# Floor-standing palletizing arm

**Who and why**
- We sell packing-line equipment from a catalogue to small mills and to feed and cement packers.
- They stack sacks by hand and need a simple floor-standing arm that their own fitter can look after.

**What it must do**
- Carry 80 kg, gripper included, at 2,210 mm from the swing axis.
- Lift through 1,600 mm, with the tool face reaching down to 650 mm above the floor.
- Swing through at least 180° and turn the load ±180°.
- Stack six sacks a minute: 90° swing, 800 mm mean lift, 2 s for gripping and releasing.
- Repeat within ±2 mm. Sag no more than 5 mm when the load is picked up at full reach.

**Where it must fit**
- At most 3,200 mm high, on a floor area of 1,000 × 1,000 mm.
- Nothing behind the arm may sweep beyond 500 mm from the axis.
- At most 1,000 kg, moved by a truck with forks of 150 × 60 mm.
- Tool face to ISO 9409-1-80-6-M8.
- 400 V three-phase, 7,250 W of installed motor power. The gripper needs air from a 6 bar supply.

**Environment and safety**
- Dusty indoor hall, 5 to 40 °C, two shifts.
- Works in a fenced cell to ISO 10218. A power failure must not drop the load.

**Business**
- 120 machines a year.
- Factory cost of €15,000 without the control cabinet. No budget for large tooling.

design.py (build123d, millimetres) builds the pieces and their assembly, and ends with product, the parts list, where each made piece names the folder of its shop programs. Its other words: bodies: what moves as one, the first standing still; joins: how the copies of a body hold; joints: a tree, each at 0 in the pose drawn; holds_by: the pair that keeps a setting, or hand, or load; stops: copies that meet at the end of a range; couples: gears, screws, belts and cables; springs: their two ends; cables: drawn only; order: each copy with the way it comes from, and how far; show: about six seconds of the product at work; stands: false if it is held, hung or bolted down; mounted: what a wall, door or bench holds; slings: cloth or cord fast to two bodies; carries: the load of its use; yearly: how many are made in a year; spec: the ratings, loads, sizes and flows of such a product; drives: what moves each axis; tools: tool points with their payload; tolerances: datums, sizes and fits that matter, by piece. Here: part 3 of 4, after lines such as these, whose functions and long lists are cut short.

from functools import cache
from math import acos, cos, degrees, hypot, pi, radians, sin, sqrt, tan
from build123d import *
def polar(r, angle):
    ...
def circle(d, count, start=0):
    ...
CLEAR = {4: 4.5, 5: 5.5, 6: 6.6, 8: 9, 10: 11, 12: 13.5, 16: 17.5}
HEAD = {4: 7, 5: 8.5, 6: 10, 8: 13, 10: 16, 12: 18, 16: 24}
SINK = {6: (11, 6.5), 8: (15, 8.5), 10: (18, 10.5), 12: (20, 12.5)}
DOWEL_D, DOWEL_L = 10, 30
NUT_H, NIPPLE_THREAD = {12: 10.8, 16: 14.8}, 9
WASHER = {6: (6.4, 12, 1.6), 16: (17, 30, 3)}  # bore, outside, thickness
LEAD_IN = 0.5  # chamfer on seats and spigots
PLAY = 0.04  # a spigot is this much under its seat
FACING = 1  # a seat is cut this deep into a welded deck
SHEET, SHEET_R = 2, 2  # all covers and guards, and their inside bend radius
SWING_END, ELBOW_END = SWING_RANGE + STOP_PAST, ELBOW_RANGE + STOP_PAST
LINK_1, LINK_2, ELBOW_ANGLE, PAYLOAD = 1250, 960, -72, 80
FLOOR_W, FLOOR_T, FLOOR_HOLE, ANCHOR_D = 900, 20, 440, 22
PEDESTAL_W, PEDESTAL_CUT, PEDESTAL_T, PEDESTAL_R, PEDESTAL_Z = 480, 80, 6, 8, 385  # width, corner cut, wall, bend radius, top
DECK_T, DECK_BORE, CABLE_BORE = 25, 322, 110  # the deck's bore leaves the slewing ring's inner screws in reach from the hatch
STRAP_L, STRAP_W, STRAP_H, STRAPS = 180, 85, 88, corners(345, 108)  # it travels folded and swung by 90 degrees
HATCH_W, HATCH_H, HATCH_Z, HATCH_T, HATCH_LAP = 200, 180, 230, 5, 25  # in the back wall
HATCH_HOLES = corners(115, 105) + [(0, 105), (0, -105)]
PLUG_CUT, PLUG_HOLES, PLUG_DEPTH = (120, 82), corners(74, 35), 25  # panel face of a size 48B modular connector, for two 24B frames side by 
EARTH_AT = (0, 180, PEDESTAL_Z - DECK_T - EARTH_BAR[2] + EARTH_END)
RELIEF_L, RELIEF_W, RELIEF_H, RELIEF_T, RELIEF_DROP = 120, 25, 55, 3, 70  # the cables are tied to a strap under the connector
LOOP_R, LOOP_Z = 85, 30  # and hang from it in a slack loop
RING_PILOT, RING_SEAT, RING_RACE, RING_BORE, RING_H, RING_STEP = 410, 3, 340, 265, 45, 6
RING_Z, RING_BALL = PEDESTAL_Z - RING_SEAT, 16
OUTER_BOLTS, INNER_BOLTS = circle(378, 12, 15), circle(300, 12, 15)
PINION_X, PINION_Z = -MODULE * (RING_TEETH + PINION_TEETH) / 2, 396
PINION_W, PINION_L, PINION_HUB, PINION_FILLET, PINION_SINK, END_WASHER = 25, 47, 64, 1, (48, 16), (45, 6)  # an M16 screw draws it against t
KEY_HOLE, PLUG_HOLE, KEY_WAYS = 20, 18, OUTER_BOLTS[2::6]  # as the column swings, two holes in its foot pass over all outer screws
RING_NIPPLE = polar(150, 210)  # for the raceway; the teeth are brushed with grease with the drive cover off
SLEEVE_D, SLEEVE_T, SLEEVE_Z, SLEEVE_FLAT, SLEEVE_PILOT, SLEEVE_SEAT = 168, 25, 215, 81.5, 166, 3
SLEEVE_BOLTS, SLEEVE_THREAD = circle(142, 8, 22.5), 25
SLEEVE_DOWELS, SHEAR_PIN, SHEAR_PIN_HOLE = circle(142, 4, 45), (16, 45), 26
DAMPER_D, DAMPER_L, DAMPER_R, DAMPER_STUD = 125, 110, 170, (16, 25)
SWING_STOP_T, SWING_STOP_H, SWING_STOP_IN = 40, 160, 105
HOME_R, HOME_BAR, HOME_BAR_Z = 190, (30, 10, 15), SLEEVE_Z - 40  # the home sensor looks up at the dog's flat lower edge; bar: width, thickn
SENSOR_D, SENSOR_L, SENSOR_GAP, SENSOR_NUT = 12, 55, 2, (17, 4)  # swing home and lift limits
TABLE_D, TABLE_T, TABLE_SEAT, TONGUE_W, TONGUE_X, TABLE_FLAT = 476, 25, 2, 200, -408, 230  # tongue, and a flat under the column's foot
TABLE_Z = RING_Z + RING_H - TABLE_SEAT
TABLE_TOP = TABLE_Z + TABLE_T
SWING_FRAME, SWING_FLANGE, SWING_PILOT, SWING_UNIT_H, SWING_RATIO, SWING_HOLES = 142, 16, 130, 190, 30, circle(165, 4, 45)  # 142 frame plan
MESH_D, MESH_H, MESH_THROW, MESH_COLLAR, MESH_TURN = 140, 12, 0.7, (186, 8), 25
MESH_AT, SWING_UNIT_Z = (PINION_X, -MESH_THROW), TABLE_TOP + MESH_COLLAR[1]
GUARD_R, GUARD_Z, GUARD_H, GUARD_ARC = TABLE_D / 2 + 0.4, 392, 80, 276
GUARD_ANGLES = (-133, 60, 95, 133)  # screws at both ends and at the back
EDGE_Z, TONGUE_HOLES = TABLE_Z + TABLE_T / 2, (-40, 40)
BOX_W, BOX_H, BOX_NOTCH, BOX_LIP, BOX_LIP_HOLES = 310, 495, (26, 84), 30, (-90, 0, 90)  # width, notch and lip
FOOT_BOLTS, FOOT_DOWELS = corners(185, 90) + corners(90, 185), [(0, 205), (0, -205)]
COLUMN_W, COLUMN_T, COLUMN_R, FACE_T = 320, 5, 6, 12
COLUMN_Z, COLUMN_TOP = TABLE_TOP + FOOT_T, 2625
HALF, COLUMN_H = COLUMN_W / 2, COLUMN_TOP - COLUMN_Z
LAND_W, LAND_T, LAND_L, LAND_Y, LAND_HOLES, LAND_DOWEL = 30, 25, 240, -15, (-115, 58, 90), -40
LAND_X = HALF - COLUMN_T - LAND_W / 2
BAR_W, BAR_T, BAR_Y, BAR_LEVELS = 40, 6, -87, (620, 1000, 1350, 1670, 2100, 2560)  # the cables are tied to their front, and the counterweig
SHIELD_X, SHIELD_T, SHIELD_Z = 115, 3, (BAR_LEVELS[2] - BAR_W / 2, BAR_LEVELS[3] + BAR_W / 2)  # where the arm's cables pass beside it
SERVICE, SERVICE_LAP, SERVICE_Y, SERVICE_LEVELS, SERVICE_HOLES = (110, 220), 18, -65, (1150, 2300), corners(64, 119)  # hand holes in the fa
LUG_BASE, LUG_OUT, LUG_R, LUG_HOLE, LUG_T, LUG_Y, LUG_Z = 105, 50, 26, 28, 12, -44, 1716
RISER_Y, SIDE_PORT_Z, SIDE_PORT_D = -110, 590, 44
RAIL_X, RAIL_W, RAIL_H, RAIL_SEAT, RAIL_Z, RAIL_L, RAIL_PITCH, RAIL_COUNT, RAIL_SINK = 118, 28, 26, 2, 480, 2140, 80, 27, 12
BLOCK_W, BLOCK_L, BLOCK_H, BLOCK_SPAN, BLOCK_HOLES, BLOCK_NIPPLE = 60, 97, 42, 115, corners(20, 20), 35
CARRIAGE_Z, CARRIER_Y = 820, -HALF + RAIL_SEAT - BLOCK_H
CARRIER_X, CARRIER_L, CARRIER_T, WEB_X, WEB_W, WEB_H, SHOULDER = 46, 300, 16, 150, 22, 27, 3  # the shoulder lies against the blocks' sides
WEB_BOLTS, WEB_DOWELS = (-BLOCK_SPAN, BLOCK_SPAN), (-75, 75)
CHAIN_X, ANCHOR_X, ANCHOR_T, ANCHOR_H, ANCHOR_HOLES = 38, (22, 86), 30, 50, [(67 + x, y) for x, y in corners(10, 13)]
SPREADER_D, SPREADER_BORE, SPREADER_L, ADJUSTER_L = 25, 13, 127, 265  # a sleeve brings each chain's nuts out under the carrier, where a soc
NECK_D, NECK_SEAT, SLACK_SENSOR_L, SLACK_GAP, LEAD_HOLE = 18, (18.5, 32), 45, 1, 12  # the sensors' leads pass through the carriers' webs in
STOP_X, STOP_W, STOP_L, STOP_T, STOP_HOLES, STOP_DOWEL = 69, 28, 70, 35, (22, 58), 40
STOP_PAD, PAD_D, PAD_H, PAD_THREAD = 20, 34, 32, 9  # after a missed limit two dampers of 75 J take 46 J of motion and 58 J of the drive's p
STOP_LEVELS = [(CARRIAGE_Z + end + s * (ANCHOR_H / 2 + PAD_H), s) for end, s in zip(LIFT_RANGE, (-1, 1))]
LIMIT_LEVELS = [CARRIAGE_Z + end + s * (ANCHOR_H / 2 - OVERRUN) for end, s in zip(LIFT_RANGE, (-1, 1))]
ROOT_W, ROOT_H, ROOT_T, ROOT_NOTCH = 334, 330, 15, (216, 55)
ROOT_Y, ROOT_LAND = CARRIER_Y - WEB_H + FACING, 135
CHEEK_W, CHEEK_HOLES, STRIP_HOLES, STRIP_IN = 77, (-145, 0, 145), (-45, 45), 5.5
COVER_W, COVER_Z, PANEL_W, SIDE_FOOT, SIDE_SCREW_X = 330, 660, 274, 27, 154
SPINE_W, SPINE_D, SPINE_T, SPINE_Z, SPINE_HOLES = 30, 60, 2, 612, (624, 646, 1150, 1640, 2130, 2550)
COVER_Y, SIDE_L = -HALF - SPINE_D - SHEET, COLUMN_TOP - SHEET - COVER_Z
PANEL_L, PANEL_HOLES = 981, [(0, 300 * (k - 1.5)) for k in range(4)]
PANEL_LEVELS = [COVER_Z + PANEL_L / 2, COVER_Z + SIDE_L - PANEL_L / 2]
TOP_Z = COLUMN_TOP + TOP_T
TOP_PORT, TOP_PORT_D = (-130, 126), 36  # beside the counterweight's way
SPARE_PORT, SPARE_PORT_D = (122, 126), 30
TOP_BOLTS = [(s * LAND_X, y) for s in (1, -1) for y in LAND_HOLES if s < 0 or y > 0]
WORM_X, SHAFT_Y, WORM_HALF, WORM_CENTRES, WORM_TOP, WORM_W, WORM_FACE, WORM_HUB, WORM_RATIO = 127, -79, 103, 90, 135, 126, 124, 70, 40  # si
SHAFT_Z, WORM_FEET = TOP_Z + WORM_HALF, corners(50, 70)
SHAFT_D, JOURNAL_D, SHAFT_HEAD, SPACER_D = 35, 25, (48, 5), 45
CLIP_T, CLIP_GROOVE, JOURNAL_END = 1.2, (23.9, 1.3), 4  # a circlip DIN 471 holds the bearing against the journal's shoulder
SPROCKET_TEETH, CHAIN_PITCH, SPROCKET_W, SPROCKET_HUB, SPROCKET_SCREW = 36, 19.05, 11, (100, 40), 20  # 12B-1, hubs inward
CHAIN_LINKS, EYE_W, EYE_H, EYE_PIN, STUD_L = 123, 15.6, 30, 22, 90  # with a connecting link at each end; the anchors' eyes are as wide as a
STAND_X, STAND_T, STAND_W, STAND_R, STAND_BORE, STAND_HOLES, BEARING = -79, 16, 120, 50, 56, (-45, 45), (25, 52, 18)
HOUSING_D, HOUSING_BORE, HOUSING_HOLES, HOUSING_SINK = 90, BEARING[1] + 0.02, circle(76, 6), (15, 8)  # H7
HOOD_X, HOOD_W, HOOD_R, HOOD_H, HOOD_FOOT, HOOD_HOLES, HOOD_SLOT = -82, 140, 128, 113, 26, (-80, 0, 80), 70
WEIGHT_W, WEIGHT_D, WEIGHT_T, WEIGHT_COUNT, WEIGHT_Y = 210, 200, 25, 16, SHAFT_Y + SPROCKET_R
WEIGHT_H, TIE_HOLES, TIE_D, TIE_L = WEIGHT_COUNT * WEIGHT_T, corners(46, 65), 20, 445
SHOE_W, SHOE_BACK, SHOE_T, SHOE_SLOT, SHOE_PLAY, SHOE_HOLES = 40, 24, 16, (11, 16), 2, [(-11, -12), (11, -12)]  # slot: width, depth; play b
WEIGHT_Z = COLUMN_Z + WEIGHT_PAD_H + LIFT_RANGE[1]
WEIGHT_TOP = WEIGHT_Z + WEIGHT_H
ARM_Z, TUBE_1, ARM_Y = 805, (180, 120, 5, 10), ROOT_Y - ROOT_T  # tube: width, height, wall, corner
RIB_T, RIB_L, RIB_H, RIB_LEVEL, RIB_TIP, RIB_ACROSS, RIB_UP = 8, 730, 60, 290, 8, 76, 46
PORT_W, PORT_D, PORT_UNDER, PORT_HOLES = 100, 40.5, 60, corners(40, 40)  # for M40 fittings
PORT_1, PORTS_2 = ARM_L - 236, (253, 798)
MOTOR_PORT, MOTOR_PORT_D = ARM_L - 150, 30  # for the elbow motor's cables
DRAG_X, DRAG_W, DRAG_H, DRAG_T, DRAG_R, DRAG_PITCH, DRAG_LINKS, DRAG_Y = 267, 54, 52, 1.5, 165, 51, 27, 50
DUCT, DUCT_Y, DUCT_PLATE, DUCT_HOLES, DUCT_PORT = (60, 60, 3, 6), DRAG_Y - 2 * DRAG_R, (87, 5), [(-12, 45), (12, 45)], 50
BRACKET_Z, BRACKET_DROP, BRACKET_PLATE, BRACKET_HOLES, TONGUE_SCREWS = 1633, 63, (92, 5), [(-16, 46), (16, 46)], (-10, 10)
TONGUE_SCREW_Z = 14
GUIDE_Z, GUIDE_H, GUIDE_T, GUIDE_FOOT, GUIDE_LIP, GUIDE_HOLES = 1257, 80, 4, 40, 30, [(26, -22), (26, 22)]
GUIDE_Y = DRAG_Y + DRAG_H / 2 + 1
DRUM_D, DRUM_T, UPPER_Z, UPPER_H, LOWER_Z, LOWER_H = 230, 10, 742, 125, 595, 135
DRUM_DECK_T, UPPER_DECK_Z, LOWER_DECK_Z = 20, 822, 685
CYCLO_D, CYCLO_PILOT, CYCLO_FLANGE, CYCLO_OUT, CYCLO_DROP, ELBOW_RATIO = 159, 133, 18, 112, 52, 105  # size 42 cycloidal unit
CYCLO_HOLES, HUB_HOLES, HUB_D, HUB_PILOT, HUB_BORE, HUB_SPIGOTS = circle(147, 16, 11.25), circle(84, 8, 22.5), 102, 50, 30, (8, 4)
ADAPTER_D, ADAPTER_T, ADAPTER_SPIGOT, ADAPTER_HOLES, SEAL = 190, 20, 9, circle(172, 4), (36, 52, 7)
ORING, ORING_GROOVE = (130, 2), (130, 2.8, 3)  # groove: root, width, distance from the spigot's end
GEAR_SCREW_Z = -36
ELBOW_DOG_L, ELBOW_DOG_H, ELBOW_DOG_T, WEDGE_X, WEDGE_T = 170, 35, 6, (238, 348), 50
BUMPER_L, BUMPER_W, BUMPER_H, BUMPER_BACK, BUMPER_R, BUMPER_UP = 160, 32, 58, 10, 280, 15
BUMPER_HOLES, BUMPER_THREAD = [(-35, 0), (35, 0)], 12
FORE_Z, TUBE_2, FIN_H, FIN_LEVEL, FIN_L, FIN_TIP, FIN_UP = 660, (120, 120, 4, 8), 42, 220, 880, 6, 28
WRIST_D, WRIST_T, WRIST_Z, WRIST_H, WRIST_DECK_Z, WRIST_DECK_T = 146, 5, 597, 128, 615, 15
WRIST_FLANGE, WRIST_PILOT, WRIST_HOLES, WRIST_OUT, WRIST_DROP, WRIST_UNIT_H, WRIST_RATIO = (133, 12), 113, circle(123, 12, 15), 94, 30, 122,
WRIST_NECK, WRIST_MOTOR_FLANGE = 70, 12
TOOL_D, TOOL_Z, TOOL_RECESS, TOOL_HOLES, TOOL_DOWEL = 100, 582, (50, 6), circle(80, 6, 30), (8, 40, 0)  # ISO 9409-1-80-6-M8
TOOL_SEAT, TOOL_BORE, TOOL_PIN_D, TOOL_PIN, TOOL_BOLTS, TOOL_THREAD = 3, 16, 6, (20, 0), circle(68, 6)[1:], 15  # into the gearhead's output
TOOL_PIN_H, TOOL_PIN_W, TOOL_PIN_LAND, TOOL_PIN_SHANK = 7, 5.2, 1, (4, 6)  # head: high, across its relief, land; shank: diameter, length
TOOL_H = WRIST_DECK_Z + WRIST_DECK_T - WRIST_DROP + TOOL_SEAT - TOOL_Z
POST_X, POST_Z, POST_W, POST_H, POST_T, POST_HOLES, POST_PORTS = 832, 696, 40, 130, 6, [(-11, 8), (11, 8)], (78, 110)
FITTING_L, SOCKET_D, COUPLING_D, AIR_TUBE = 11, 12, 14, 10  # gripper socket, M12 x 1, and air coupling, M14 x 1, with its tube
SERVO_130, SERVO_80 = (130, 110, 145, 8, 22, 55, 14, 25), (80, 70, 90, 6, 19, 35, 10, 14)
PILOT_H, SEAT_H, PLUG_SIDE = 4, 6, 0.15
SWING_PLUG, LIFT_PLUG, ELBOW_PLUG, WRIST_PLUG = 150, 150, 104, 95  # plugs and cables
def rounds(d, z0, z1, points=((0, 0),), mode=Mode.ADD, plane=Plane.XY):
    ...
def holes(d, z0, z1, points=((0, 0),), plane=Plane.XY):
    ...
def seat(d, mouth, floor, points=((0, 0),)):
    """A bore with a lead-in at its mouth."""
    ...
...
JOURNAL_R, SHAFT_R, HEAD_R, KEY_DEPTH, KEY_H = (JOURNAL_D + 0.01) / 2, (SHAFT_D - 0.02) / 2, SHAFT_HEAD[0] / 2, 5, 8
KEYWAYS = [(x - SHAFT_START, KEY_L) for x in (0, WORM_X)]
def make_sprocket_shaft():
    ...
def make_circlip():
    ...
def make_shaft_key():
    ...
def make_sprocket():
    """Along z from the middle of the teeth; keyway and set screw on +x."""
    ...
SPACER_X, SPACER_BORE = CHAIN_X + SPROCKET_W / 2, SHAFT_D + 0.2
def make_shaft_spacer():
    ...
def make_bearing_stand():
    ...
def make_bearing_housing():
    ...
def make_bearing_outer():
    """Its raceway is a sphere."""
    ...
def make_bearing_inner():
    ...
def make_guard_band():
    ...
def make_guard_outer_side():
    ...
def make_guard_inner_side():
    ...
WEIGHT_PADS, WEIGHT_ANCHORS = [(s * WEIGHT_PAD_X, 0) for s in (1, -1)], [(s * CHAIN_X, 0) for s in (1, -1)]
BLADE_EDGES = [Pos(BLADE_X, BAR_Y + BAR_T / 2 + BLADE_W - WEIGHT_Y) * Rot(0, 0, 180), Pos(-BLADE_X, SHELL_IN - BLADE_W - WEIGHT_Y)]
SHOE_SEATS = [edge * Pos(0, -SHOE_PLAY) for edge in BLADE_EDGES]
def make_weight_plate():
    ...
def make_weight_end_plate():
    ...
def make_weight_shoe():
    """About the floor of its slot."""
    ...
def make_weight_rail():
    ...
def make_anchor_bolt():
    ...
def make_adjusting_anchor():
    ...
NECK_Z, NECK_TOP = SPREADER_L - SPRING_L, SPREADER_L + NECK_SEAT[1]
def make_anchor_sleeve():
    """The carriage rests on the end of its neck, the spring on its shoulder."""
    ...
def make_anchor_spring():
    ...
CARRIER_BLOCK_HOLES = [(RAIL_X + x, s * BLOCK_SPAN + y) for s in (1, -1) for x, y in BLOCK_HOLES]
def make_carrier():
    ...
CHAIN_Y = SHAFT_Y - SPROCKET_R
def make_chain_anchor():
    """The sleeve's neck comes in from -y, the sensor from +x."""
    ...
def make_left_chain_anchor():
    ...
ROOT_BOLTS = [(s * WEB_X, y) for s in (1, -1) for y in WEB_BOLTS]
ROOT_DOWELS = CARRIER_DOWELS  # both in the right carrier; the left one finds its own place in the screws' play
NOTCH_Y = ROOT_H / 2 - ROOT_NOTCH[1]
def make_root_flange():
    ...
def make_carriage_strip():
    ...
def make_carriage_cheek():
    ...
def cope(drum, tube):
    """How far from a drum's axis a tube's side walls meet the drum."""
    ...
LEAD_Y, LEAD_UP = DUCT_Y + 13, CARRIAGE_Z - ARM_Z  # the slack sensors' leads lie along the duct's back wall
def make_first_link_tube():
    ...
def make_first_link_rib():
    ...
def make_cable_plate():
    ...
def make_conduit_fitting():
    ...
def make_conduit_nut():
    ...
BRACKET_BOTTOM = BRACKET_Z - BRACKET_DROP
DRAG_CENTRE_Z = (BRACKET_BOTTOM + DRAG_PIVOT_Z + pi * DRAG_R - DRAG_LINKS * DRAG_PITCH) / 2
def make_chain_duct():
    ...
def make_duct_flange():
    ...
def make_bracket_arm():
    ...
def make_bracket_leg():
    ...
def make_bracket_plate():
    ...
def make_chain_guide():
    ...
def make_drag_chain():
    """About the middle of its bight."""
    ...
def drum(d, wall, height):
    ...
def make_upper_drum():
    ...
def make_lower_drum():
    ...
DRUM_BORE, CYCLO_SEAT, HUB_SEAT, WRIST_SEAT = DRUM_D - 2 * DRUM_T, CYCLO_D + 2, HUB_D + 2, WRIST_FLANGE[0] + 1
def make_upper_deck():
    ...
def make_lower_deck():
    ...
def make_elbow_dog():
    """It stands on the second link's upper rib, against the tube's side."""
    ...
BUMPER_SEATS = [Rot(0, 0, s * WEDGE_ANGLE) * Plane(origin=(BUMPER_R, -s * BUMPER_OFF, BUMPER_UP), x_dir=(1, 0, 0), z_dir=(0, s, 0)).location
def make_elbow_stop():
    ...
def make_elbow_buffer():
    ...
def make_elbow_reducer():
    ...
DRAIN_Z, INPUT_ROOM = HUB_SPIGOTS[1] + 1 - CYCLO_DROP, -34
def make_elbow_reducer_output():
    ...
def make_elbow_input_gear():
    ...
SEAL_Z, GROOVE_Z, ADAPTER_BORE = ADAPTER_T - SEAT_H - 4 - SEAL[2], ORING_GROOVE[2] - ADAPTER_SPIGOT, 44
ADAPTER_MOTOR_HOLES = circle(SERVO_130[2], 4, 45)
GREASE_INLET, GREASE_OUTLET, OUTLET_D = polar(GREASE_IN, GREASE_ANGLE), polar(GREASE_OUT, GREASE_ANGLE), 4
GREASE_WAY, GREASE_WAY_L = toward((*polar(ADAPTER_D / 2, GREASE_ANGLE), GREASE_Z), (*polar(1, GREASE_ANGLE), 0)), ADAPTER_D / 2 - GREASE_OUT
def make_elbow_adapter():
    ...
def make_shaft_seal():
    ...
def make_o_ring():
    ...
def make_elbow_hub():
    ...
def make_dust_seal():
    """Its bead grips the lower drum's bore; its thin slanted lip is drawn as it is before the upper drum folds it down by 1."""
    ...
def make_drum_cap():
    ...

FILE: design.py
# ---------------------------------------------------------------- second link and wrist

TUBE_2_START, TUBE_2_END = cope(DRUM_D, TUBE_2), LINK_2 - cope(WRIST_D, TUBE_2)
TUBE_2_POST_HOLES = [(POST_X + x, POST_Z + z - FORE_Z) for x, z in POST_HOLES]


def make_second_link_tube():
    w, h = TUBE_2[0] / 2, TUBE_2[1] / 2
    with BuildPart() as tube:
        extrude(box_tube(TUBE_2, TUBE_2_START), TUBE_2_END - TUBE_2_START, dir=(1, 0, 0))
        holes(DRUM_D, -h, h)
        holes(WRIST_D, -h, h, [(LINK_2, 0)])
        holes(PORT_UNDER, 0, h, [(x, 0) for x in PORTS_2])
        holes(4, 0, h, [(at + x, y) for at in PORTS_2 for x, y in PORT_HOLES])
        holes(4, 0, w, TUBE_2_POST_HOLES, FRONT)
    return tube.part


def second_link_rib_blank():
    y = TUBE_2[0] / 2
    with BuildPart() as rib:
        with BuildSketch():
            start = sqrt((DRUM_D / 2) ** 2 - (y + FIN_H - 6) ** 2)
            Polygon((start, y), (FIN_L, y), (FIN_L, y + FIN_TIP), (FIN_LEVEL, y + FIN_H), (start, y + FIN_H), align=None)
            Circle(DRUM_D / 2, mode=Mode.SUBTRACT)
        extrude(amount=RIB_T / 2, both=True)
    return rib.part


def make_second_link_rib():
    return brushed(second_link_rib_blank(), RIB_T)


def make_wrist_drum():
    return drum(WRIST_D, WRIST_T, WRIST_H)


def make_wrist_deck():
    with BuildPart() as deck:
        rounds(WRIST_D - 2 * WRIST_T, 0, WRIST_DECK_T)
        holes(WRIST_SEAT, WRIST_DECK_T - FACING, WRIST_DECK_T)
        seat(WRIST_PILOT, WRIST_DECK_T - FACING, 0)
        holes(5, 0, WRIST_DECK_T, WRIST_HOLES)
    return deck.part


def make_wrist_gearbox():
    seat_z = WRIST_UNIT_H - WRIST_MOTOR_FLANGE
    with BuildPart() as case:
        rounds(WRIST_PILOT - PLAY, -18, 60)
        chamfer(case.edges().filter_by(GeomType.CIRCLE), 1)
        rounds(WRIST_FLANGE[0], 0, WRIST_FLANGE[1])
        rounds(WRIST_NECK, 60, seat_z)
        extrude(clipped_square(SERVO_80[0] + 2, 4, seat_z), WRIST_MOTOR_FLANGE)
        holes(SERVO_80[1], WRIST_UNIT_H - PILOT_H - 1, WRIST_UNIT_H)
        holes(SERVO_80[3], seat_z, WRIST_UNIT_H, circle(SERVO_80[2], 4, 45))
        holes(CLEAR[5], 0, WRIST_FLANGE[1], WRIST_HOLES)
        holes(WRIST_OUT + 0.1, -18, 41)
        holes(35, 41, WRIST_UNIT_H)
        collar_room(SERVO_80, 1, WRIST_MOTOR_SEAT)
    return case.part


def make_wrist_gearbox_output():
    with BuildPart() as flange:
        rounds(WRIST_OUT - PLAY, -WRIST_DROP, 40)
        chamfer(flange.edges().sort_by(Axis.Z)[0], LEAD_IN)
        holes(15, 10, 40)
        holes(8, -WRIST_DROP, TOOL_THREAD - WRIST_DROP, TOOL_BOLTS)
        holes(TOOL_PIN_D, -WRIST_DROP, TOOL_PIN_H + 1 - WRIST_DROP, [TOOL_PIN])
    return flange.part

def make_wrist_gearbox_input():
    return clamping_input(SERVO_80, 1, 34, -78, 14, -110)


TOOL_PROFILE = [(TOOL_D / 2 - 1, 0), (TOOL_D / 2, 1), (TOOL_D / 2, TOOL_H - 1), (TOOL_D / 2 - 1, TOOL_H)]


def make_tool_flange():
    with BuildPart() as flange:
        revolve(half_section([(TOOL_BORE / 2, 0), *TOOL_PROFILE, (TOOL_BORE / 2, TOOL_H)]), Axis.Z)
        seat(TOOL_RECESS[0], 0, TOOL_RECESS[1])
        seat(WRIST_OUT, TOOL_H, TOOL_H - TOOL_SEAT)
        sunk(8, 0, TOOL_H, TOOL_BOLTS)
        holes(TOOL_PIN_SHANK[0], 0, TOOL_H, [TOOL_PIN])
        holes(8, 0, TOOL_H, TOOL_HOLES)
        holes(TOOL_DOWEL[0], 0, TOOL_H, [TOOL_DOWEL[1:]])
    return flange.part


def make_tool_dowel():
    """Head g6 above z = 0, shank n6 below. Its two lands lie on y, square to the line to the flange's axis."""
    r, shank, length = (TOOL_PIN_D - 0.01) / 2, (TOOL_PIN_SHANK[0] + 0.012) / 2, TOOL_PIN_SHANK[1]
    w, apex = TOOL_PIN_W / 2, r * TOOL_PIN_W / (TOOL_PIN_W - TOOL_PIN_LAND)
    with BuildPart() as pin:
        revolve(half_section([(0, 0), (r, 0), (r, TOOL_PIN_H - 2), (r - LEAD_IN, TOOL_PIN_H), (0, TOOL_PIN_H)]), Axis.Z)
        with BuildSketch():
            Polygon((w, 0), (0, apex), (-w, 0), (0, -apex), align=None)
        extrude(amount=TOOL_PIN_H, mode=Mode.INTERSECT)
        revolve(half_section([(0, -length), (shank - LEAD_IN, -length), (shank, 1.2 - length), (shank, 0), (0, 0)]), Axis.Z)
    return pin.part


def make_cable_tab():
    with BuildPart() as tab:
        with BuildSketch():
            RectangleRounded(POST_W, POST_H, 3, align=(Align.CENTER, Align.MIN))
        extrude(amount=POST_T)
        holes(CLEAR[4], 0, POST_T, POST_HOLES)
        for d, y in zip((SOCKET_D, COUPLING_D), POST_PORTS):
            holes(d, 0, POST_T, [(0, y)])
    return tab.part


def bulkhead_fitting(d, flats, mouth):
    """Its fine thread goes through the tab."""
    with BuildPart() as fitting:
        rounds(d, -FITTING_L, 0)
        with BuildSketch():
            RegularPolygon(flats / 2, 6, major_radius=False)
        extrude(amount=5)
        holes(mouth, -2, 5)
    return fitting.part


def make_gripper_socket():
    return bulkhead_fitting(SOCKET_D, 14, 8)


def make_air_coupling():
    return bulkhead_fitting(COUPLING_D, 17, AIR_TUBE)


# ---------------------------------------------------------------- standard parts

def hexagon(flats, z):
    with BuildSketch(Plane.XY.offset(z)) as outline:
        RegularPolygon(flats / 2, 6, major_radius=False)
    return outline.sketch


@cache
def make_standard(kind, m, length=0):
    key = {4: 3, 5: 4, 6: 5, 8: 6, 10: 8, 12: 10, 16: 14}.get(m)
    shank = [(0, -length), (m / 2 - 0.6, -length), (m / 2, 0.6 - length), (m / 2, 0)]
    with BuildPart() as part:
        if kind == "ISO4762":
            r = HEAD[m] / 2
            revolve(half_section([*shank, (r, 0), (r, 0.9 * m), (r - 0.09 * m, m), (0, m)]), Axis.Z)
            extrude(hexagon(key, 0.45 * m), m, mode=Mode.SUBTRACT)
        elif kind == "ISO7380":
            r, h = {4: 3.8, 5: 4.75, 6: 5.25}[m], 0.55 * m
            revolve(half_section([*shank, (r, 0), (r, 0.15 * h), (0.9 * r, 0.4 * h), (0.5 * r, h), (0, h)]), Axis.Z)
            extrude(hexagon(0.6 * m, 0.4 * h), m, mode=Mode.SUBTRACT)
        elif kind == "ISO4017":
            extrude(hexagon(1.5 * m, 0), 10)
            out = 1.5 * m / sqrt(3) + 0.01
            revolve(half_section([(0, 0), (0.75 * m, 0), (out, 1.5), (out, 8.5), (0.75 * m, 10), (0, 10)]), Axis.Z, mode=Mode.INTERSECT)
            revolve(half_section([*shank, (0, 0)]), Axis.Z)
        elif kind in ("ISO4026", "ROD"):
            revolve(half_section([*shank, (0, 0)]), Axis.Z)
            if kind == "ISO4026":
                extrude(hexagon(m / 2, -0.39 * length), m, mode=Mode.SUBTRACT)
        elif kind == "ISO4032":
            flats, h = 1.5 * m, NUT_H[m]
            extrude(hexagon(flats, 0), h)
            out = flats / sqrt(3) + 0.01
            revolve(half_section([(m / 2, 0), (flats / 2, 0), (out, h / 10), (out, 0.9 * h), (flats / 2, h), (m / 2, h)]), Axis.Z, mode=Mode.INTERSECT)
        elif kind == "ISO7089":
            bore, outside, t = WASHER[m]
            rounds(outside, 0, t)
            holes(bore, 0, t)
        elif kind == "ISO2338":
            rounds(m, 0, length)
            chamfer(part.edges().filter_by(GeomType.CIRCLE), m / 10)
    return part.part


# ---------------------------------------------------------------- places

UP, DOWN, RIGHT, LEFT, BACK, FORWARD = (0, 0, 1), (0, 0, -1), (1, 0, 0), (-1, 0, 0), (0, 1, 0), (0, -1, 0)
FLIP = Rot(180, 0, 0)


def frame(origin, x, z):
    return Plane(origin=origin, x_dir=x, z_dir=z).location


def on(place, points, z, flip=False):
    """Screws at these points of a piece, their heads bearing at its level z."""
    return [place * Pos(x, y, z) * Rot(180 * flip, 0, 0) for x, y in points]


def facing_front(x, y, z):
    return frame((x, y, z), RIGHT, FORWARD)


def both_sides(y, z):
    """A piece on the right, and its twin turned end for end on the left."""
    return [frame((0, y, z), way, FORWARD) for way in (RIGHT, LEFT)]


ORIGIN = Location()
HATCH = frame((0, PEDESTAL_W / 2, HATCH_Z), LEFT, BACK)
SWING_STOPS = [Rot(0, 0, s * SWING_END - 90) * Pos(0, s * STOP_OFF, PEDESTAL_Z - DECK_T - SWING_STOP_H / 2) * Rot(90 - 90 * s, 0, 0) for s in (1, -1)]
SWING_PADS = [stop * toward((DAMPER_R, -SWING_STOP_T / 2, 0), FORWARD) for stop in SWING_STOPS]
STOP_ARM, HOME = Pos(0, 0, SLEEVE_Z) * Rot(0, 0, -90), Pos(0, -HOME_R, HOME_BAR_Z)
SWING_UNIT, PINION = Pos(PINION_X, 0, SWING_UNIT_Z), Pos(PINION_X, 0, PINION_Z) * Rot(0, 0, 180)
SWING_MOTOR = SWING_UNIT * SWING_MOTOR_SEAT
BOX = Pos(TONGUE_X, 0, GUARD_Z)
FACE = facing_front(0, FACE_T - HALF, COLUMN_Z)
SERVICE_COVERS = [frame((-HALF, SERVICE_Y, z), FORWARD, LEFT) for z in SERVICE_LEVELS]
PANELS = [facing_front(0, COVER_Y + SHEET, z) for z in PANEL_LEVELS]
BLOCKS = [facing_front(s * RAIL_X, RAIL_SEAT - HALF, CARRIAGE_Z + z) * Rot(0, 0, 180 * (z < 0)) for s in (1, -1) for z in WEB_BOLTS]
COVER_SIDES, CARRIERS = both_sides(-HALF, COVER_Z + SIDE_L / 2), both_sides(CARRIER_Y, CARRIAGE_Z)
STOP_BLOCKS = [frame((s * STOP_X, -HALF, z), (way, 0, 0), FORWARD) for z, way in STOP_LEVELS for s in (1, -1)]
WORM_UNIT = Pos(WORM_X, SHAFT_Y, SHAFT_Z)
LIFT_MOTOR = WORM_UNIT * WORM_MOTOR_FACE.location
SHAFT = frame((SHAFT_START, SHAFT_Y, SHAFT_Z), UP, RIGHT)
JOURNAL = SHAFT * Pos(0, 0, JOURNAL_END)
SPROCKETS = [frame((s * CHAIN_X, SHAFT_Y, SHAFT_Z), UP, (-s, 0, 0)) for s in (1, -1)]
HOOD = frame((HOOD_X, SHAFT_Y, TOP_Z), BACK, RIGHT)
WEIGHT = Pos(0, WEIGHT_Y, WEIGHT_Z)
WEIGHT_ENDS = [WEIGHT, WEIGHT * Pos(0, 0, WEIGHT_H - WEIGHT_T)]
WEIGHT_BUFFERS = on(WEIGHT, WEIGHT_PADS, 0, True) + on(WEIGHT, WEIGHT_PADS, WEIGHT_H)
SHOES = [WEIGHT * Pos(0, 0, z) * place * Rot(0, turn, 0) for z, turn in ((0, 180), (WEIGHT_H, 0)) for place in SHOE_SEATS]
STAND = frame((STAND_X, SHAFT_Y, SHAFT_Z), BACK, RIGHT)
WEIGHT_EYE_Z, SPREADER_Z = WEIGHT_TOP + 18, CARRIAGE_Z - ANCHOR_H / 2 - SPREADER_L
CARRIAGE_EYE_Z = 2 * (SHAFT_Z - EYE_PIN) - WEIGHT_EYE_Z - (CHAIN_LINKS - SPROCKET_TEETH / 2) * CHAIN_PITCH
ANCHOR_DROP = CARRIAGE_EYE_Z - CARRIAGE_Z - ANCHOR_H / 2  # until the eye lies on its block; 40 of it may be used to take up wear
CHAIN_ENDS = [(s * CHAIN_X, CHAIN_Y) for s in (1, -1)]
SLACK_SENSORS = [toward((s * (CHAIN_X + NECK_D / 2 + SLACK_GAP), CHAIN_Y, CARRIAGE_Z), (-s, 0, 0)) for s in (1, -1)]
SLACK_NUTS = [toward((s * ANCHOR_X[1], CHAIN_Y, CARRIAGE_Z), (s, 0, 0)) for s in (1, -1)]
ROOT = facing_front(0, ROOT_Y, CARRIAGE_Z)
CHEEKS = [frame((s * ROOT_W / 2, ARM_Y, CARRIAGE_Z), BACK, (s, 0, 0)) for s in (1, -1)]
ARM = Pos(0, ARM_Y, ARM_Z) * Rot(0, 0, -90)
RIBS = [ARM * Rot(turn, 0, 0) * Pos(0, out / 2, s * across) for turn, out, across in ((0, TUBE_1[0], RIB_UP), (180, TUBE_1[0], RIB_UP), (90, TUBE_1[1], RIB_ACROSS), (270, TUBE_1[1], RIB_ACROSS)) for s in (1, -1)]
ELBOW = Pos(0, -LINK_1, 0)
FORE = ELBOW * Rot(0, 0, ELBOW_ANGLE - 90)
CYCLO = ELBOW * Pos(0, 0, UPPER_DECK_Z)
ADAPTER = CYCLO * Pos(0, 0, DRUM_DECK_T - FACING)
ELBOW_MOTOR = ADAPTER * Pos(0, 0, ADAPTER_T) * Rot(0, 0, 90)
CYCLO_OUTPUT = FORE * Pos(0, 0, UPPER_DECK_Z)
WEDGE = ELBOW * Pos(0, 0, ARM_Z - TUBE_1[1] / 2 - WEDGE_T) * Rot(0, 0, 90)
BUMPERS = [WEDGE * face for face in BUMPER_SEATS]
ELBOW_DOGS = on(FORE, [(BUMPER_R, s * (TUBE_2[0] + ELBOW_DOG_T) / 2) for s in (-1, 1)], FORE_Z + FIN_UP + RIB_T / 2)
NIPPLES = on(ORIGIN, [RING_NIPPLE], RING_Z + RING_STEP, True) + on(ADAPTER, [GREASE_INLET], ADAPTER_T) + [block * toward((0, BLOCK_L / 2, BLOCK_NIPPLE), BACK) for block in BLOCKS]
WRIST = FORE * Pos(LINK_2, 0, 0)
WRIST_UNIT = WRIST * Pos(0, 0, WRIST_DECK_Z + WRIST_DECK_T)
WRIST_MOTOR = WRIST_UNIT * WRIST_MOTOR_SEAT
TOOL = WRIST * Pos(0, 0, TOOL_Z)
PORTS = [ARM * Pos(PORT_1, 0, TUBE_1[1] / 2)] + [FORE * Pos(x, 0, FORE_Z + TUBE_2[1] / 2) for x in PORTS_2]
GLANDS = [port * Pos(0, 0, SHEET) for port in PORTS[:2]]
POST = FORE * facing_front(POST_X, -TUBE_2[0] / 2, POST_Z)
FITTINGS = on(POST, [(0, y) for y in POST_PORTS], POST_T)
BRACKET = frame((HALF, DRAG_Y, BRACKET_Z), BACK, RIGHT)
DUCT_END = frame((DRAG_X - DRAG_W / 2 - DUCT_PLATE[1], DUCT_Y, ARM_Z), BACK, RIGHT)
SENSORS = [Pos(0, -HOME_R, SLEEVE_Z - SENSOR_GAP)] + [facing_front(-CHAIN_X, CARRIER_Y + ANCHOR_T + SENSOR_GAP, z) for z in LIMIT_LEVELS]

# Standard parts: name: (standard, size, length, places). Cap screws are class 12.9; screws, set screws and nuts go in with
# threadlocker, which also seals the plugs and the input gear's set screw against the elbow's grease.
CAP, BUTTON = "ISO4762", "ISO7380"
STANDARD = {
    "Hatch screw": (BUTTON, 6, 12, on(HATCH, HATCH_HOLES, HATCH_T)),
    "Connector screw": (CAP, 6, 12, on(HATCH, PLUG_HOLES, HATCH_T + 5)),
    "Earth screw": (CAP, 6, 10, [toward(EARTH_AT, BACK)]),
    "Ring gear screw": (CAP, 12, 45, on(ORIGIN, OUTER_BOLTS, RING_Z + RING_H - RING_STEP - SINK[12][1])),
    "Turntable screw": (CAP, 12, 45, on(ORIGIN, INNER_BOLTS, RING_Z + RING_STEP + SINK[12][1], True)),
    "Sleeve screw": (CAP, 12, 30, on(ORIGIN, SLEEVE_BOLTS, TABLE_TOP - SINK[12][1])),
    "Pinion screw": ("ISO4017", 16, 40, on(PINION, [(0, 0)], PINION_SINK[1] - END_WASHER[1], True)),
    "Swing gearbox screw": (CAP, 10, 45, on(SWING_UNIT, SWING_HOLES, SWING_FLANGE)),
    "Swing motor screw": (CAP, 8, 30, on(SWING_MOTOR, circle(SERVO_130[2], 4, 45), SERVO_130[6])),
    "Collar screw": (CAP, 6, 20, [SWING_MOTOR * collar_screw(SERVO_130, -1), LIFT_MOTOR * collar_screw(SERVO_130, 1), WRIST_MOTOR * collar_screw(SERVO_80, 1)]),
    "Ring guard screw": (BUTTON, 5, 10, [toward((*polar(GUARD_R + SHEET, a), EDGE_Z), (*polar(1, a), 0)) for a in GUARD_ANGLES]),
    "Drive cover screw": (BUTTON, 5, 8, [toward((TONGUE_X - SHEET, y, EDGE_Z), LEFT) for y in TONGUE_HOLES] + [toward((-HALF - SHEET, y, COLUMN_Z + z), LEFT) for y, z in SHELL_LEFT_HOLES]),
    "Foot dowel": ("ISO2338", DOWEL_D, DOWEL_L, on(ORIGIN, FOOT_DOWELS, TABLE_TOP - 18)),
    "Foot screw": (CAP, 12, 30, on(ORIGIN, FOOT_BOLTS, COLUMN_Z - SINK[12][1])),
    "Service cover screw": (BUTTON, 5, 8, [p for cover in SERVICE_COVERS for p in on(cover, SERVICE_HOLES, SHEET)]),
    "Rail screw": (CAP, 8, 25, on(FACE, FACE_RAIL_HOLES, FACE_T - RAIL_SEAT + RAIL_H - RAIL_SINK)),
    "Stop block screw": (CAP, 8, 40, on(FACE, FACE_STOP_HOLES, FACE_T + STOP_T - SINK[8][1])),
    "Stop block dowel": ("ISO2338", DOWEL_D, DOWEL_L, on(FACE, FACE_STOP_DOWELS, 1)),
    "Cover side screw": (BUTTON, 5, 10, on(FACE, FACE_COVER_HOLES, FACE_T + SHEET)),
    "Spine screw": (CAP, 6, 12, on(FACE, FACE_SPINE_HOLES, FACE_T + SPINE_T)),
    "Panel screw": (BUTTON, 4, 8, [p for panel in PANELS for p in on(panel, PANEL_HOLES, SHEET)]),
    "Top dowel": ("ISO2338", DOWEL_D, DOWEL_L, on(ORIGIN, TOP_DOWELS, COLUMN_TOP - 18)),
    "Top plate screw": (CAP, 10, 30, on(ORIGIN, TOP_BOLTS, TOP_Z - SINK[10][1])),
    "Worm gearbox screw": (CAP, 10, 25, on(ORIGIN, TOP_WORM_HOLES, COLUMN_TOP + SINK[10][1], True)),
    "Bearing stand screw": (CAP, 8, 25, on(ORIGIN, TOP_STAND_HOLES, COLUMN_TOP + SINK[8][1], True)),
    "Housing washer": ("ISO7089", 6, 0, on(STAND, HOUSING_HOLES, HOUSING_SINK[1], True)),
    "Housing screw": (CAP, 6, 25, on(STAND, HOUSING_HOLES, HOUSING_SINK[1] - WASHER[6][2], True)),
    "Sprocket set screw": ("ISO4026", 8, 16, [wheel * toward((SHAFT_D / 2 - KEY_DEPTH + KEY_H + 16, 0, SPROCKET_SCREW), RIGHT) for wheel in SPROCKETS]),
    "Lift motor screw": (CAP, 8, 25, on(LIFT_MOTOR, circle(SERVO_130[2], 4, 45), SERVO_130[6])),
    "Sprocket guard screw": (BUTTON, 6, 12, on(ORIGIN, TOP_HOOD_HOLES, TOP_Z + SHEET)),
    "Tie rod": ("ROD", 16, TIE_L, on(WEIGHT, TIE_HOLES, (WEIGHT_H + TIE_L) / 2)),
    "Tie washer": ("ISO7089", 16, 0, on(WEIGHT, TIE_HOLES, 0, True) + on(WEIGHT, TIE_HOLES, WEIGHT_H)),
    "Tie nut": ("ISO4032", 16, 0, on(WEIGHT, TIE_HOLES, -WASHER[16][2], True) + on(WEIGHT, TIE_HOLES, WEIGHT_H + WASHER[16][2])),
    "Shoe washer": ("ISO7089", 6, 0, [p for shoe in SHOES for p in on(shoe, SHOE_HOLES, SHOE_T)]),
    "Shoe screw": (CAP, 6, 30, [p for shoe in SHOES for p in on(shoe, SHOE_HOLES, SHOE_T + WASHER[6][2])]),
    "Weight lock nut": ("ISO4032", 12, 0, on(WEIGHT, WEIGHT_ANCHORS, WEIGHT_H)),
    "Anchor nut": ("ISO4032", 12, 0, on(ORIGIN, CHAIN_ENDS, SPREADER_Z, True) + on(ORIGIN, CHAIN_ENDS, SPREADER_Z - NUT_H[12], True)),
    "Anchor screw": (CAP, 8, 25, [p for c in CARRIERS for p in on(c, ANCHOR_HOLES, CARRIER_T - SINK[8][1])]),
    "Block screw": (CAP, 8, 16, [p for c in CARRIERS for p in on(c, CARRIER_BLOCK_HOLES, CARRIER_T - SINK[8][1])]),
    "Root dowel": ("ISO2338", DOWEL_D, DOWEL_L, on(ROOT, ROOT_DOWELS, -18)),
    "Root screw": (CAP, 12, 40, on(ROOT, ROOT_BOLTS, ROOT_T)),
    "Cheek screw": (BUTTON, 5, 10, [p for c in CHEEKS for p in on(c, [(ROOT_T / 2, y) for y in CHEEK_HOLES], SHEET)]),
    "Strip screw": (BUTTON, 4, 8, on(ORIGIN, [(x, ARM_Y + STRIP_IN) for x in STRIP_HOLES], CARRIAGE_Z + NOTCH_Y + SHEET)),
    "Bracket screw": (CAP, 5, 10, on(BRACKET, BRACKET_HOLES, BRACKET_PLATE[1])),
    "Guide screw": (BUTTON, 5, 10, [toward((HALF + GUIDE_T, GUIDE_Y + y, GUIDE_Z + z), RIGHT) for y, z in GUIDE_HOLES]),
    "Fixed end screw": (BUTTON, 5, 10, [toward((DRAG_X + DUCT[0] / 2, DRAG_Y + y, BRACKET_BOTTOM + TONGUE_SCREW_Z), RIGHT) for y in TONGUE_SCREWS]),
    "Moving end screw": (BUTTON, 5, 8, on(DUCT_END, DUCT_HOLES, DUCT_PLATE[1] + DRAG_T)),
    "First plate screw": (BUTTON, 4, 8, on(PORTS[0], PORT_HOLES, SHEET)),
    "Second plate screw": (BUTTON, 4, 8, [p for port in PORTS[1:] for p in on(port, PORT_HOLES, SHEET)]),
    "Reducer screw": (CAP, 6, 30, on(CYCLO, CYCLO_HOLES, -CYCLO_FLANGE, True)),
    "Adapter screw": (CAP, 6, 25, on(ADAPTER, ADAPTER_HOLES, ADAPTER_T - SINK[6][1])),
    "Elbow motor screw": (CAP, 8, 30, on(ADAPTER, ADAPTER_MOTOR_HOLES, ADAPTER_T + SERVO_130[6])),
    "Input gear set screw": ("ISO4026", 5, 4, [ELBOW_MOTOR * toward((SERVO_130[4] / 2 + 6.5, 0, GEAR_SCREW_Z), RIGHT)]),
    "Hub screw": (CAP, 10, 100, on(FORE, HUB_HOLES, LOWER_DECK_Z + FACING, True)),
    "Grease way plug": ("ISO4026", 6, 6, [ADAPTER * GREASE_WAY * Pos(0, 0, -0.5)]),
    "Drain plug": ("ISO4026", 10, 10, on(CYCLO_OUTPUT, [(0, 0)], DRAIN_Z, True)),
    "Elbow buffer screw": (CAP, 8, 20, [p for bumper in BUMPERS for p in on(bumper, BUMPER_HOLES, BUMPER_BACK)]),
    "Wrist gearbox screw": (CAP, 5, 25, on(WRIST_UNIT, WRIST_HOLES, WRIST_FLANGE[1])),
    "Wrist motor screw": (CAP, 6, 20, on(WRIST_MOTOR, circle(SERVO_80[2], 4, 45), SERVO_80[6])),
    "Tool flange screw": (CAP, 8, 20, on(TOOL, TOOL_BOLTS, SINK[8][1], True)),
    "Tab screw": (BUTTON, 4, 10, on(POST, POST_HOLES, POST_T)),
}


def placed(piece, *places):
    return [place * piece for place in places]


def fitted(name):
    *size, places = STANDARD[name]
    return placed(make_standard(*size), *places)


if __name__ == "__main__":
    assembly = Compound(children=[
        ORIGIN * make_floor_plate(),  # Floor plate-1
        Pos(0, 0, FLOOR_T) * make_pedestal_front(),  # Pedestal front-1
        Pos(0, 0, FLOOR_T) * Rot(0, 0, 180) * make_pedestal_back(),  # Pedestal back-1
        Pos(0, 0, PEDESTAL_Z - DECK_T) * make_pedestal_top(),  # Pedestal top-1
        *placed(make_fork_strap(), *on(ORIGIN, STRAPS, FLOOR_T)),  # Fork strap
        HATCH * make_connector_plate(),  # Connector plate-1
        HATCH * Pos(0, -RELIEF_DROP, 0) * FLIP * make_cable_strap(),  # Cable strap-1
        HATCH * Pos(0, 0, HATCH_T) * make_base_connector(),  # Base connector-1
        *placed(make_swing_stop(), *SWING_STOPS),  # Swing stop
        *placed(make_swing_buffer(), *SWING_PADS),  # Swing buffer
        Pos(*EARTH_AT) * make_earth_bar(),  # Earth bar-1
        HOME * make_sensor_bar(),  # Sensor bar-1
        *placed(make_sensor(), *SENSORS),  # Proximity sensor
        *placed(make_sensor_nut(), HOME * FLIP, *on(FACE, FACE_SENSOR_HOLES, FACE_T), *SLACK_NUTS),  # Sensor nut
        Pos(0, 0, RING_Z) * make_ring_gear(),  # Slewing ring gear-1
        Pos(0, 0, RING_Z) * make_ring_race(),  # Slewing ring race-1
        Pos(0, 0, TABLE_Z) * make_turntable(),  # Turntable-1
        STOP_ARM * make_stop_sleeve(),  # Stop sleeve-1
        STOP_ARM * make_stop_dog(),  # Stop dog-1
        *placed(make_sleeve_dowel(), *on(ORIGIN, SLEEVE_DOWELS, TABLE_TOP - 1)),  # Sleeve dowel
        *placed(make_grease_nipple(), *NIPPLES),  # Grease nipple
        Pos(*MESH_AT, TABLE_TOP - MESH_H) * make_mesh_ring(),  # Mesh ring-1
        SWING_UNIT * make_swing_gearbox(),  # Swing gearbox-1
        SWING_UNIT * Rot(0, 0, 180) * make_swing_gearbox_output(),  # Swing gearbox output-1
        SWING_MOTOR * make_swing_gearbox_input(),  # Swing gearbox input-1
        PINION * make_pinion(),  # Pinion-1
        PINION * Pos(0, 0, PINION_SINK[1] - END_WASHER[1]) * make_pinion_washer(),  # Pinion washer-1
        SWING_MOTOR * make_swing_motor(),  # Swing motor-1
        SWING_MOTOR * make_swing_rotor(),  # Swing rotor-1
        Pos(0, 0, GUARD_Z) * make_ring_guard(),  # Ring guard-1
        BOX * make_drive_cover(),  # Drive cover-1

        BOX * Pos(0, 0, BOX_H) * make_drive_cover_lid(),  # Drive cover lid-1
        BOX * make_drive_cover_floor(),  # Drive cover floor-1
        Pos(0, 0, TABLE_TOP) * make_column_foot(),  # Column foot-1
        *placed(make_key_hole_plug(), *on(ORIGIN, KEY_WAYS, TABLE_TOP)),  # Key hole plug
        Pos(0, 0, COLUMN_Z) * make_column_right(),  # Column right-1
        Pos(0, 0, COLUMN_Z) * make_column_left(),  # Column left-1
        FACE * make_column_face(),  # Column face-1
        *placed(make_top_land(), *[Pos(s * LAND_X, 0, COLUMN_TOP - LAND_T) for s in (1, -1)]),  # Top land
        *placed(make_cable_bar(), *[Pos(0, BAR_Y, z) for z in BAR_LEVELS]),  # Cable bar
        frame((SHIELD_X, 0, SHIELD_Z[0]), BACK, RIGHT) * make_cable_shield(),  # Cable shield-1
        frame((-SHIELD_X - SHIELD_T, 0, TOP_SHIELD_Z), BACK, RIGHT) * make_top_shield(),  # Top shield-1
        *placed(make_service_cover(), *SERVICE_COVERS),  # Service cover
        *placed(make_lifting_lug(), facing_front(HALF, LUG_Y, LUG_Z), frame((-HALF, LUG_Y - LUG_T, LUG_Z), LEFT, BACK)),  # Lifting lug
        frame((COLUMN_T - HALF, RISER_Y, SIDE_PORT_Z), UP, LEFT) * make_side_grommet(),  # Side grommet-1
        *placed(make_rail(), *[facing_front(s * RAIL_X, RAIL_SEAT - HALF, RAIL_Z) for s in (1, -1)]),  # Rail
        *placed(make_rail_block(), *BLOCKS),  # Rail block
        *placed(make_stop_block(), *STOP_BLOCKS),  # Stop block
        *placed(make_lift_buffer(), *[block * toward((0, 0, STOP_PAD), FORWARD) for block in STOP_BLOCKS]),  # Lift buffer
        *placed(make_cover_panel(), *PANELS),  # Cover panel
        frame((0, -HALF - SPINE_D / 2, SPINE_Z), UP, FORWARD) * make_cover_spine(),  # Cover spine-1
        *placed(make_cover_side(), *COVER_SIDES),  # Cover side
        Pos(0, 0, COLUMN_TOP) * make_top_plate(),  # Top plate-1
        Pos(*TOP_PORT, COLUMN_TOP) * make_top_grommet(),  # Top grommet-1
        Pos(*SPARE_PORT, COLUMN_TOP) * make_blind_grommet(),  # Blind grommet-1
        WORM_UNIT * make_worm_gearbox(),  # Worm gearbox-1
        WORM_UNIT * make_worm_gearbox_cover(),  # Worm gearbox cover-1
        WORM_UNIT * make_worm_wheel(),  # Worm wheel-1
        LIFT_MOTOR * make_worm(),  # Worm-1
        LIFT_MOTOR * make_lift_motor(),  # Lift motor-1
        LIFT_MOTOR * make_lift_rotor(),  # Lift rotor-1
        SHAFT * make_sprocket_shaft(),  # Sprocket shaft-1
        *placed(make_shaft_key(), *[SHAFT * Pos(SHAFT_D / 2 - KEY_DEPTH, 0, z) for z, _ in KEYWAYS]),  # Shaft key
        frame((SPACER_X, SHAFT_Y, SHAFT_Z), UP, RIGHT) * make_shaft_spacer(),  # Shaft spacer-1
        *placed(make_sprocket(), *SPROCKETS),  # Sprocket
        STAND * make_bearing_stand(),  # Bearing stand-1
        STAND * Pos(0, 0, STAND_T) * make_bearing_housing(),  # Bearing housing-1
        JOURNAL * make_bearing_outer(),  # Bearing outer ring-1
        JOURNAL * make_bearing_inner(),  # Bearing inner ring-1
        JOURNAL * make_circlip(),  # Circlip-1
        HOOD * make_guard_band(),  # Guard band-1
        HOOD * make_guard_outer_side(),  # Guard outer side-1
        HOOD * Pos(0, 0, HOOD_W - SHEET) * make_guard_inner_side(),  # Guard inner side-1
        *placed(make_weight_rail(), *[Pos(0, WEIGHT_Y, COLUMN_Z) * edge for edge in BLADE_EDGES]),  # Weight rail
        *placed(make_weight_end_plate(), *WEIGHT_ENDS),  # Weight end plate
        *placed(make_weight_plate(), *[WEIGHT * Pos(0, 0, k * WEIGHT_T) for k in range(1, WEIGHT_COUNT - 1)]),  # Weight plate
        *placed(make_weight_shoe(), *SHOES),  # Weight shoe
        *placed(make_weight_buffer(), *WEIGHT_BUFFERS),  # Weight buffer
        *placed(make_anchor_bolt(), *on(WEIGHT, WEIGHT_ANCHORS, WEIGHT_EYE_Z - WEIGHT_Z)),  # Anchor bolt
        *placed(make_adjusting_anchor(), *on(ORIGIN, CHAIN_ENDS, CARRIAGE_EYE_Z)),  # Adjusting anchor
        *placed(make_anchor_sleeve(), *on(ORIGIN, CHAIN_ENDS, SPREADER_Z)),  # Anchor sleeve
        *placed(make_anchor_spring(), *on(ORIGIN, CHAIN_ENDS, SPREADER_Z + NECK_Z)),  # Anchor spring
        *placed(make_carrier(), *CARRIERS),  # Carrier
        CARRIERS[0] * make_chain_anchor(),  # Chain anchor-1
        CARRIERS[1] * make_left_chain_anchor(),  # Left chain anchor-1
        *placed(make_slack_sensor(), *SLACK_SENSORS),  # Slack sensor
        ROOT * make_root_flange(),  # Root flange-1
        Pos(0, ROOT_Y, CARRIAGE_Z + NOTCH_Y) * make_carriage_strip(),  # Carriage strip-1
        *placed(make_carriage_cheek(), *CHEEKS),  # Carriage cheek
        ARM * make_first_link_tube(),  # First link tube-1
        *placed(make_first_link_rib(), *RIBS),  # First link rib
        Pos(TUBE_1[0] / 2, DUCT_Y, ARM_Z) * make_chain_duct(),  # Chain duct-1
        DUCT_END * make_duct_flange(),  # Duct flange-1
        BRACKET * make_bracket_plate(),  # Bracket plate-1
        facing_front(DRAG_X, DRAG_Y, BRACKET_Z) * make_bracket_arm(),  # Bracket arm-1
        frame((DRAG_X, DRAG_Y, BRACKET_Z), UP, BACK) * make_bracket_leg(),  # Bracket leg-1
        Pos(HALF, GUIDE_Y, GUIDE_Z) * make_chain_guide(),  # Chain guide-1
        Pos(DRAG_X, DRAG_Y - DRAG_R, DRAG_CENTRE_Z) * make_drag_chain(),  # Drag chain-1
        *placed(make_cable_plate(), *PORTS),  # Cable plate
        PORTS[2] * make_port_grommet(),  # Port grommet-1
        ARM * Pos(MOTOR_PORT, 0, TUBE_1[1] / 2 - TUBE_1[2]) * make_link_grommet(),  # Link grommet-1
        toward((TUBE_1[2] - TUBE_1[0] / 2, LEAD_Y, CARRIAGE_Z), LEFT) * make_lead_grommet(),  # Lead grommet-1
        toward((WEB_X, DUCT_Y + DUCT[0] / 2 - DUCT[2], CARRIAGE_Z), BACK) * make_duct_grommet(),  # Duct grommet-1
        *placed(make_conduit_fitting(), *GLANDS),  # Conduit fitting
        *placed(make_conduit_nut(), *[port * FLIP for port in PORTS[:2]]),  # Conduit nut
        ELBOW * Pos(0, 0, UPPER_Z) * make_upper_drum(),  # Upper drum-1
        CYCLO * Pos(0, 0, -FACING) * make_upper_deck(),  # Upper deck-1
        WEDGE * make_elbow_stop(),  # Elbow stop-1
        *placed(make_elbow_buffer(), *BUMPERS),  # Elbow buffer
        CYCLO * make_elbow_reducer(),  # Elbow reducer-1
        CYCLO_OUTPUT * make_elbow_reducer_output(),  # Elbow reducer output-1
        ELBOW_MOTOR * make_elbow_input_gear(),  # Elbow input gear-1
        ADAPTER * make_elbow_adapter(),  # Elbow adapter-1
        ADAPTER * Pos(0, 0, SEAL_Z) * make_shaft_seal(),  # Shaft seal-1
        *placed(make_o_ring(), *[place * Pos(0, 0, z + ORING_GROOVE[1] / 2) for place, z in ((ADAPTER, GROOVE_Z), (CYCLO, ORING_GROOVE[2]))]),  # O-ring
        ELBOW_MOTOR * make_elbow_motor(),  # Elbow motor-1
        ELBOW_MOTOR * make_elbow_rotor(),  # Elbow rotor-1
        FORE * Pos(0, 0, LOWER_DECK_Z + DRUM_DECK_T) * make_elbow_hub(),  # Elbow hub-1
        FORE * Pos(0, 0, LOWER_Z) * make_lower_drum(),  # Lower drum-1
        FORE * Pos(0, 0, LOWER_DECK_Z + FACING) * make_lower_deck(),  # Lower deck-1
        *placed(make_elbow_dog(), *ELBOW_DOGS),  # Elbow dog
        FORE * Pos(0, 0, LOWER_Z + LOWER_H) * make_dust_seal(),  # Dust seal-1
        FORE * Pos(0, 0, LOWER_Z) * make_drum_cap(),  # Drum cap-1
        FORE * Pos(0, 0, FORE_Z) * make_second_link_tube(),  # Second link tube-1
        *placed(make_second_link_rib(), *[FORE * Pos(0, 0, FORE_Z + s * FIN_UP) * Rot(turn, 0, 0) for turn in (0, 180) for s in (1, -1)]),  # Second link rib
        WRIST * Pos(0, 0, WRIST_Z) * make_wrist_drum(),  # Wrist drum-1
        WRIST * Pos(0, 0, WRIST_DECK_Z + FACING) * make_wrist_deck(),  # Wrist deck-1
        WRIST_UNIT * make_wrist_gearbox(),  # Wrist gearbox-1
        WRIST_UNIT * make_wrist_gearbox_output(),  # Wrist gearbox output-1
        WRIST_MOTOR * make_wrist_gearbox_input(),  # Wrist gearbox input-1
        WRIST_MOTOR * make_wrist_motor(),  # Wrist motor-1
        WRIST_MOTOR * make_wrist_rotor(),  # Wrist rotor-1
        TOOL * make_tool_flange(),  # Tool flange-1
        TOOL * Pos(*TOOL_PIN, TOOL_H - TOOL_SEAT) * make_tool_dowel(),  # Tool dowel-1
        POST * make_cable_tab(),  # Cable tab-1
        FITTINGS[0] * make_gripper_socket(),  # Gripper socket-1
        FITTINGS[1] * make_air_coupling(),  # Air coupling-1
        *fitted("Hatch screw"),  # Hatch screw
        *fitted("Connector screw"),  # Connector screw
        *fitted("Earth screw"),  # Earth screw
        *fitted("Ring gear screw"),  # Ring gear screw
        *fitted("Turntable screw"),  # Turntable screw
        *fitted("Sleeve screw"),  # Sleeve screw
        *fitted("Pinion screw"),  # Pinion screw
        *fitted("Swing gearbox screw"),  # Swing gearbox screw
        *fitted("Swing motor screw"),  # Swing motor screw
        *fitted("Collar screw"),  # Collar screw
        *fitted("Ring guard screw"),  # Ring guard screw
        *fitted("Drive cover screw"),  # Drive cover screw
        *fitted("Foot dowel"),  # Foot dowel
        *fitted("Foot screw"),  # Foot screw
        *fitted("Service cover screw"),  # Service cover screw
        *fitted("Rail screw"),  # Rail screw
        *fitted("Stop block screw"),  # Stop block screw
        *fitted("Stop block dowel"),  # Stop block dowel
        *fitted("Cover side screw"),  # Cover side screw
        *fitted("Spine screw"),  # Spine screw
        *fitted("Panel screw"),  # Panel screw
        *fitted("Top dowel"),  # Top dowel
        *fitted("Top plate screw"),  # Top plate screw
        *fitted("Worm gearbox screw"),  # Worm gearbox screw
        *fitted("Bearing stand screw"),  # Bearing stand screw
        *fitted("Housing washer"),  # Housing washer
        *fitted("Housing screw"),  # Housing screw
        *fitted("Sprocket set screw"),  # Sprocket set screw
        *fitted("Lift motor screw"),  # Lift motor screw
        *fitted("Sprocket guard screw"),  # Sprocket guard screw
        *fitted("Tie rod"),  # Tie rod
        *fitted("Tie washer"),  # Tie washer
        *fitted("Tie nut"),  # Tie nut
        *fitted("Shoe washer"),  # Shoe washer
        *fitted("Shoe screw"),  # Shoe screw
        *fitted("Weight lock nut"),  # Weight lock nut
        *fitted("Anchor nut"),  # Anchor nut
        *fitted("Anchor screw"),  # Anchor screw
        *fitted("Block screw"),  # Block screw
        *fitted("Root dowel"),  # Root dowel
        *fitted("Root screw"),  # Root screw
        *fitted("Cheek screw"),  # Cheek screw
        *fitted("Strip screw"),  # Strip screw
        *fitted("Bracket screw"),  # Bracket screw
        *fitted("Guide screw"),  # Guide screw
        *fitted("Fixed end screw"),  # Fixed end screw
        *fitted("Moving end screw"),  # Moving end screw
        *fitted("First plate screw"),  # First plate screw
        *fitted("Second plate screw"),  # Second plate screw
        *fitted("Reducer screw"),  # Reducer screw
        *fitted("Adapter screw"),  # Adapter screw
        *fitted("Elbow motor screw"),  # Elbow motor screw
        *fitted("Input gear set screw"),  # Input gear set screw
        *fitted("Hub screw"),  # Hub screw
        *fitted("Grease way plug"),  # Grease way plug
        *fitted("Drain plug"),  # Drain plug
        *fitted("Elbow buffer screw"),  # Elbow buffer screw
        *fitted("Wrist gearbox screw"),  # Wrist gearbox screw
        *fitted("Wrist motor screw"),  # Wrist motor screw
        *fitted("Tool flange screw"),  # Tool flange screw
        *fitted("Tab screw"),  # Tab screw
    ])


# ---------------------------------------------------------------- cable ways

def lay(way, lane=(0, 0), across=RIGHT, radius=45):
    """A cable's points along a way of (body, corner, its own radius), bent at each corner; lane is its place in the bundle."""
    at = [Vector(p) for _, p, _ in way]
    heads = [(b - a).normalized() for a, b in zip(at, at[1:])]
    u = Vector(across)
    shift = u * lane[0] + heads[0].cross(u) * lane[1]
    points = [(way[0][0], at[0] + shift, heads[0])]
    for (body, _, own), corner, a, b in zip(way[1:], at[1:], heads, heads[1:]):
        angle = a.get_angle(b)
        reach = (own or radius) * tan(radians(angle / 2))
        if (corner - a * reach + shift - points[-1][1]).length > 3:
            points.append((body, corner - a * reach + shift, a))
        if angle > 1:
            shift = shift.rotate(Axis((0, 0, 0), a.cross(b)), angle)
            points.append((body, corner + b * reach + shift, b))
    return points + [(way[-1][0], at[-1] + shift, heads[-1])]


def of(body, *points, place=ORIGIN, radius=None):
    return [(body, (place * Pos(*p)).position, radius) for p in points]


def plug(motor, servo, station, side):
    return (motor * Pos(servo[0] / 2 + servo[7], side * PLUG_SIDE * servo[0], station)).position


def cable(d, finish, *runs):
    return {"d": d, "finish": finish, "through": [[body, [round(v, 2) for v in p], [round(v, 4) for v in Vector(w)]] for run in runs for body, p, w in run]}


SOCKET_Y, LOOP_Y = PEDESTAL_W / 2 + HATCH_T - PLUG_DEPTH, 2 * LOOP_R
SWING_LANE, LIMIT_LANE, LIFT_LANE, ARM_LANE = -23, -17, -11, 12


def riser(x):
    """From the base connector down past its strap, round the slack loop, up through the slewing ring and forward under the counterweight.
    Between the strap and the column's lowest bar 800 of cable are free: they twist by 130 degrees a metre at most."""
    loop = of("base", (x, SOCKET_Y, HATCH_Z), (x, LOOP_Y, HATCH_Z)) + of("base", (x, LOOP_Y, LOOP_Z), (x, 0, LOOP_Z), radius=LOOP_R)
    return loop + of("column", (x, 0, TABLE_TOP + 5), (x, RISER_Y, TABLE_TOP + 50))


def swing_cable(d, side):
    end = plug(SWING_MOTOR, SERVO_130, SWING_PLUG, side)
    y, z, before = RISER_Y + 7 * side, SIDE_PORT_Z, end + Plane(SWING_MOTOR).x_dir * 42
    return cable(d, "black rubber", lay(riser(SWING_LANE) + of("column", (SWING_LANE, RISER_Y, z), (-HALF - 15, RISER_Y, z)), (0, 7 * side))[:-1],
                 lay(of("column", (-HALF + 20, y, z), (before.X, y, z), (before.X, before.Y, z + 90), tuple(before), tuple(end)), radius=38))
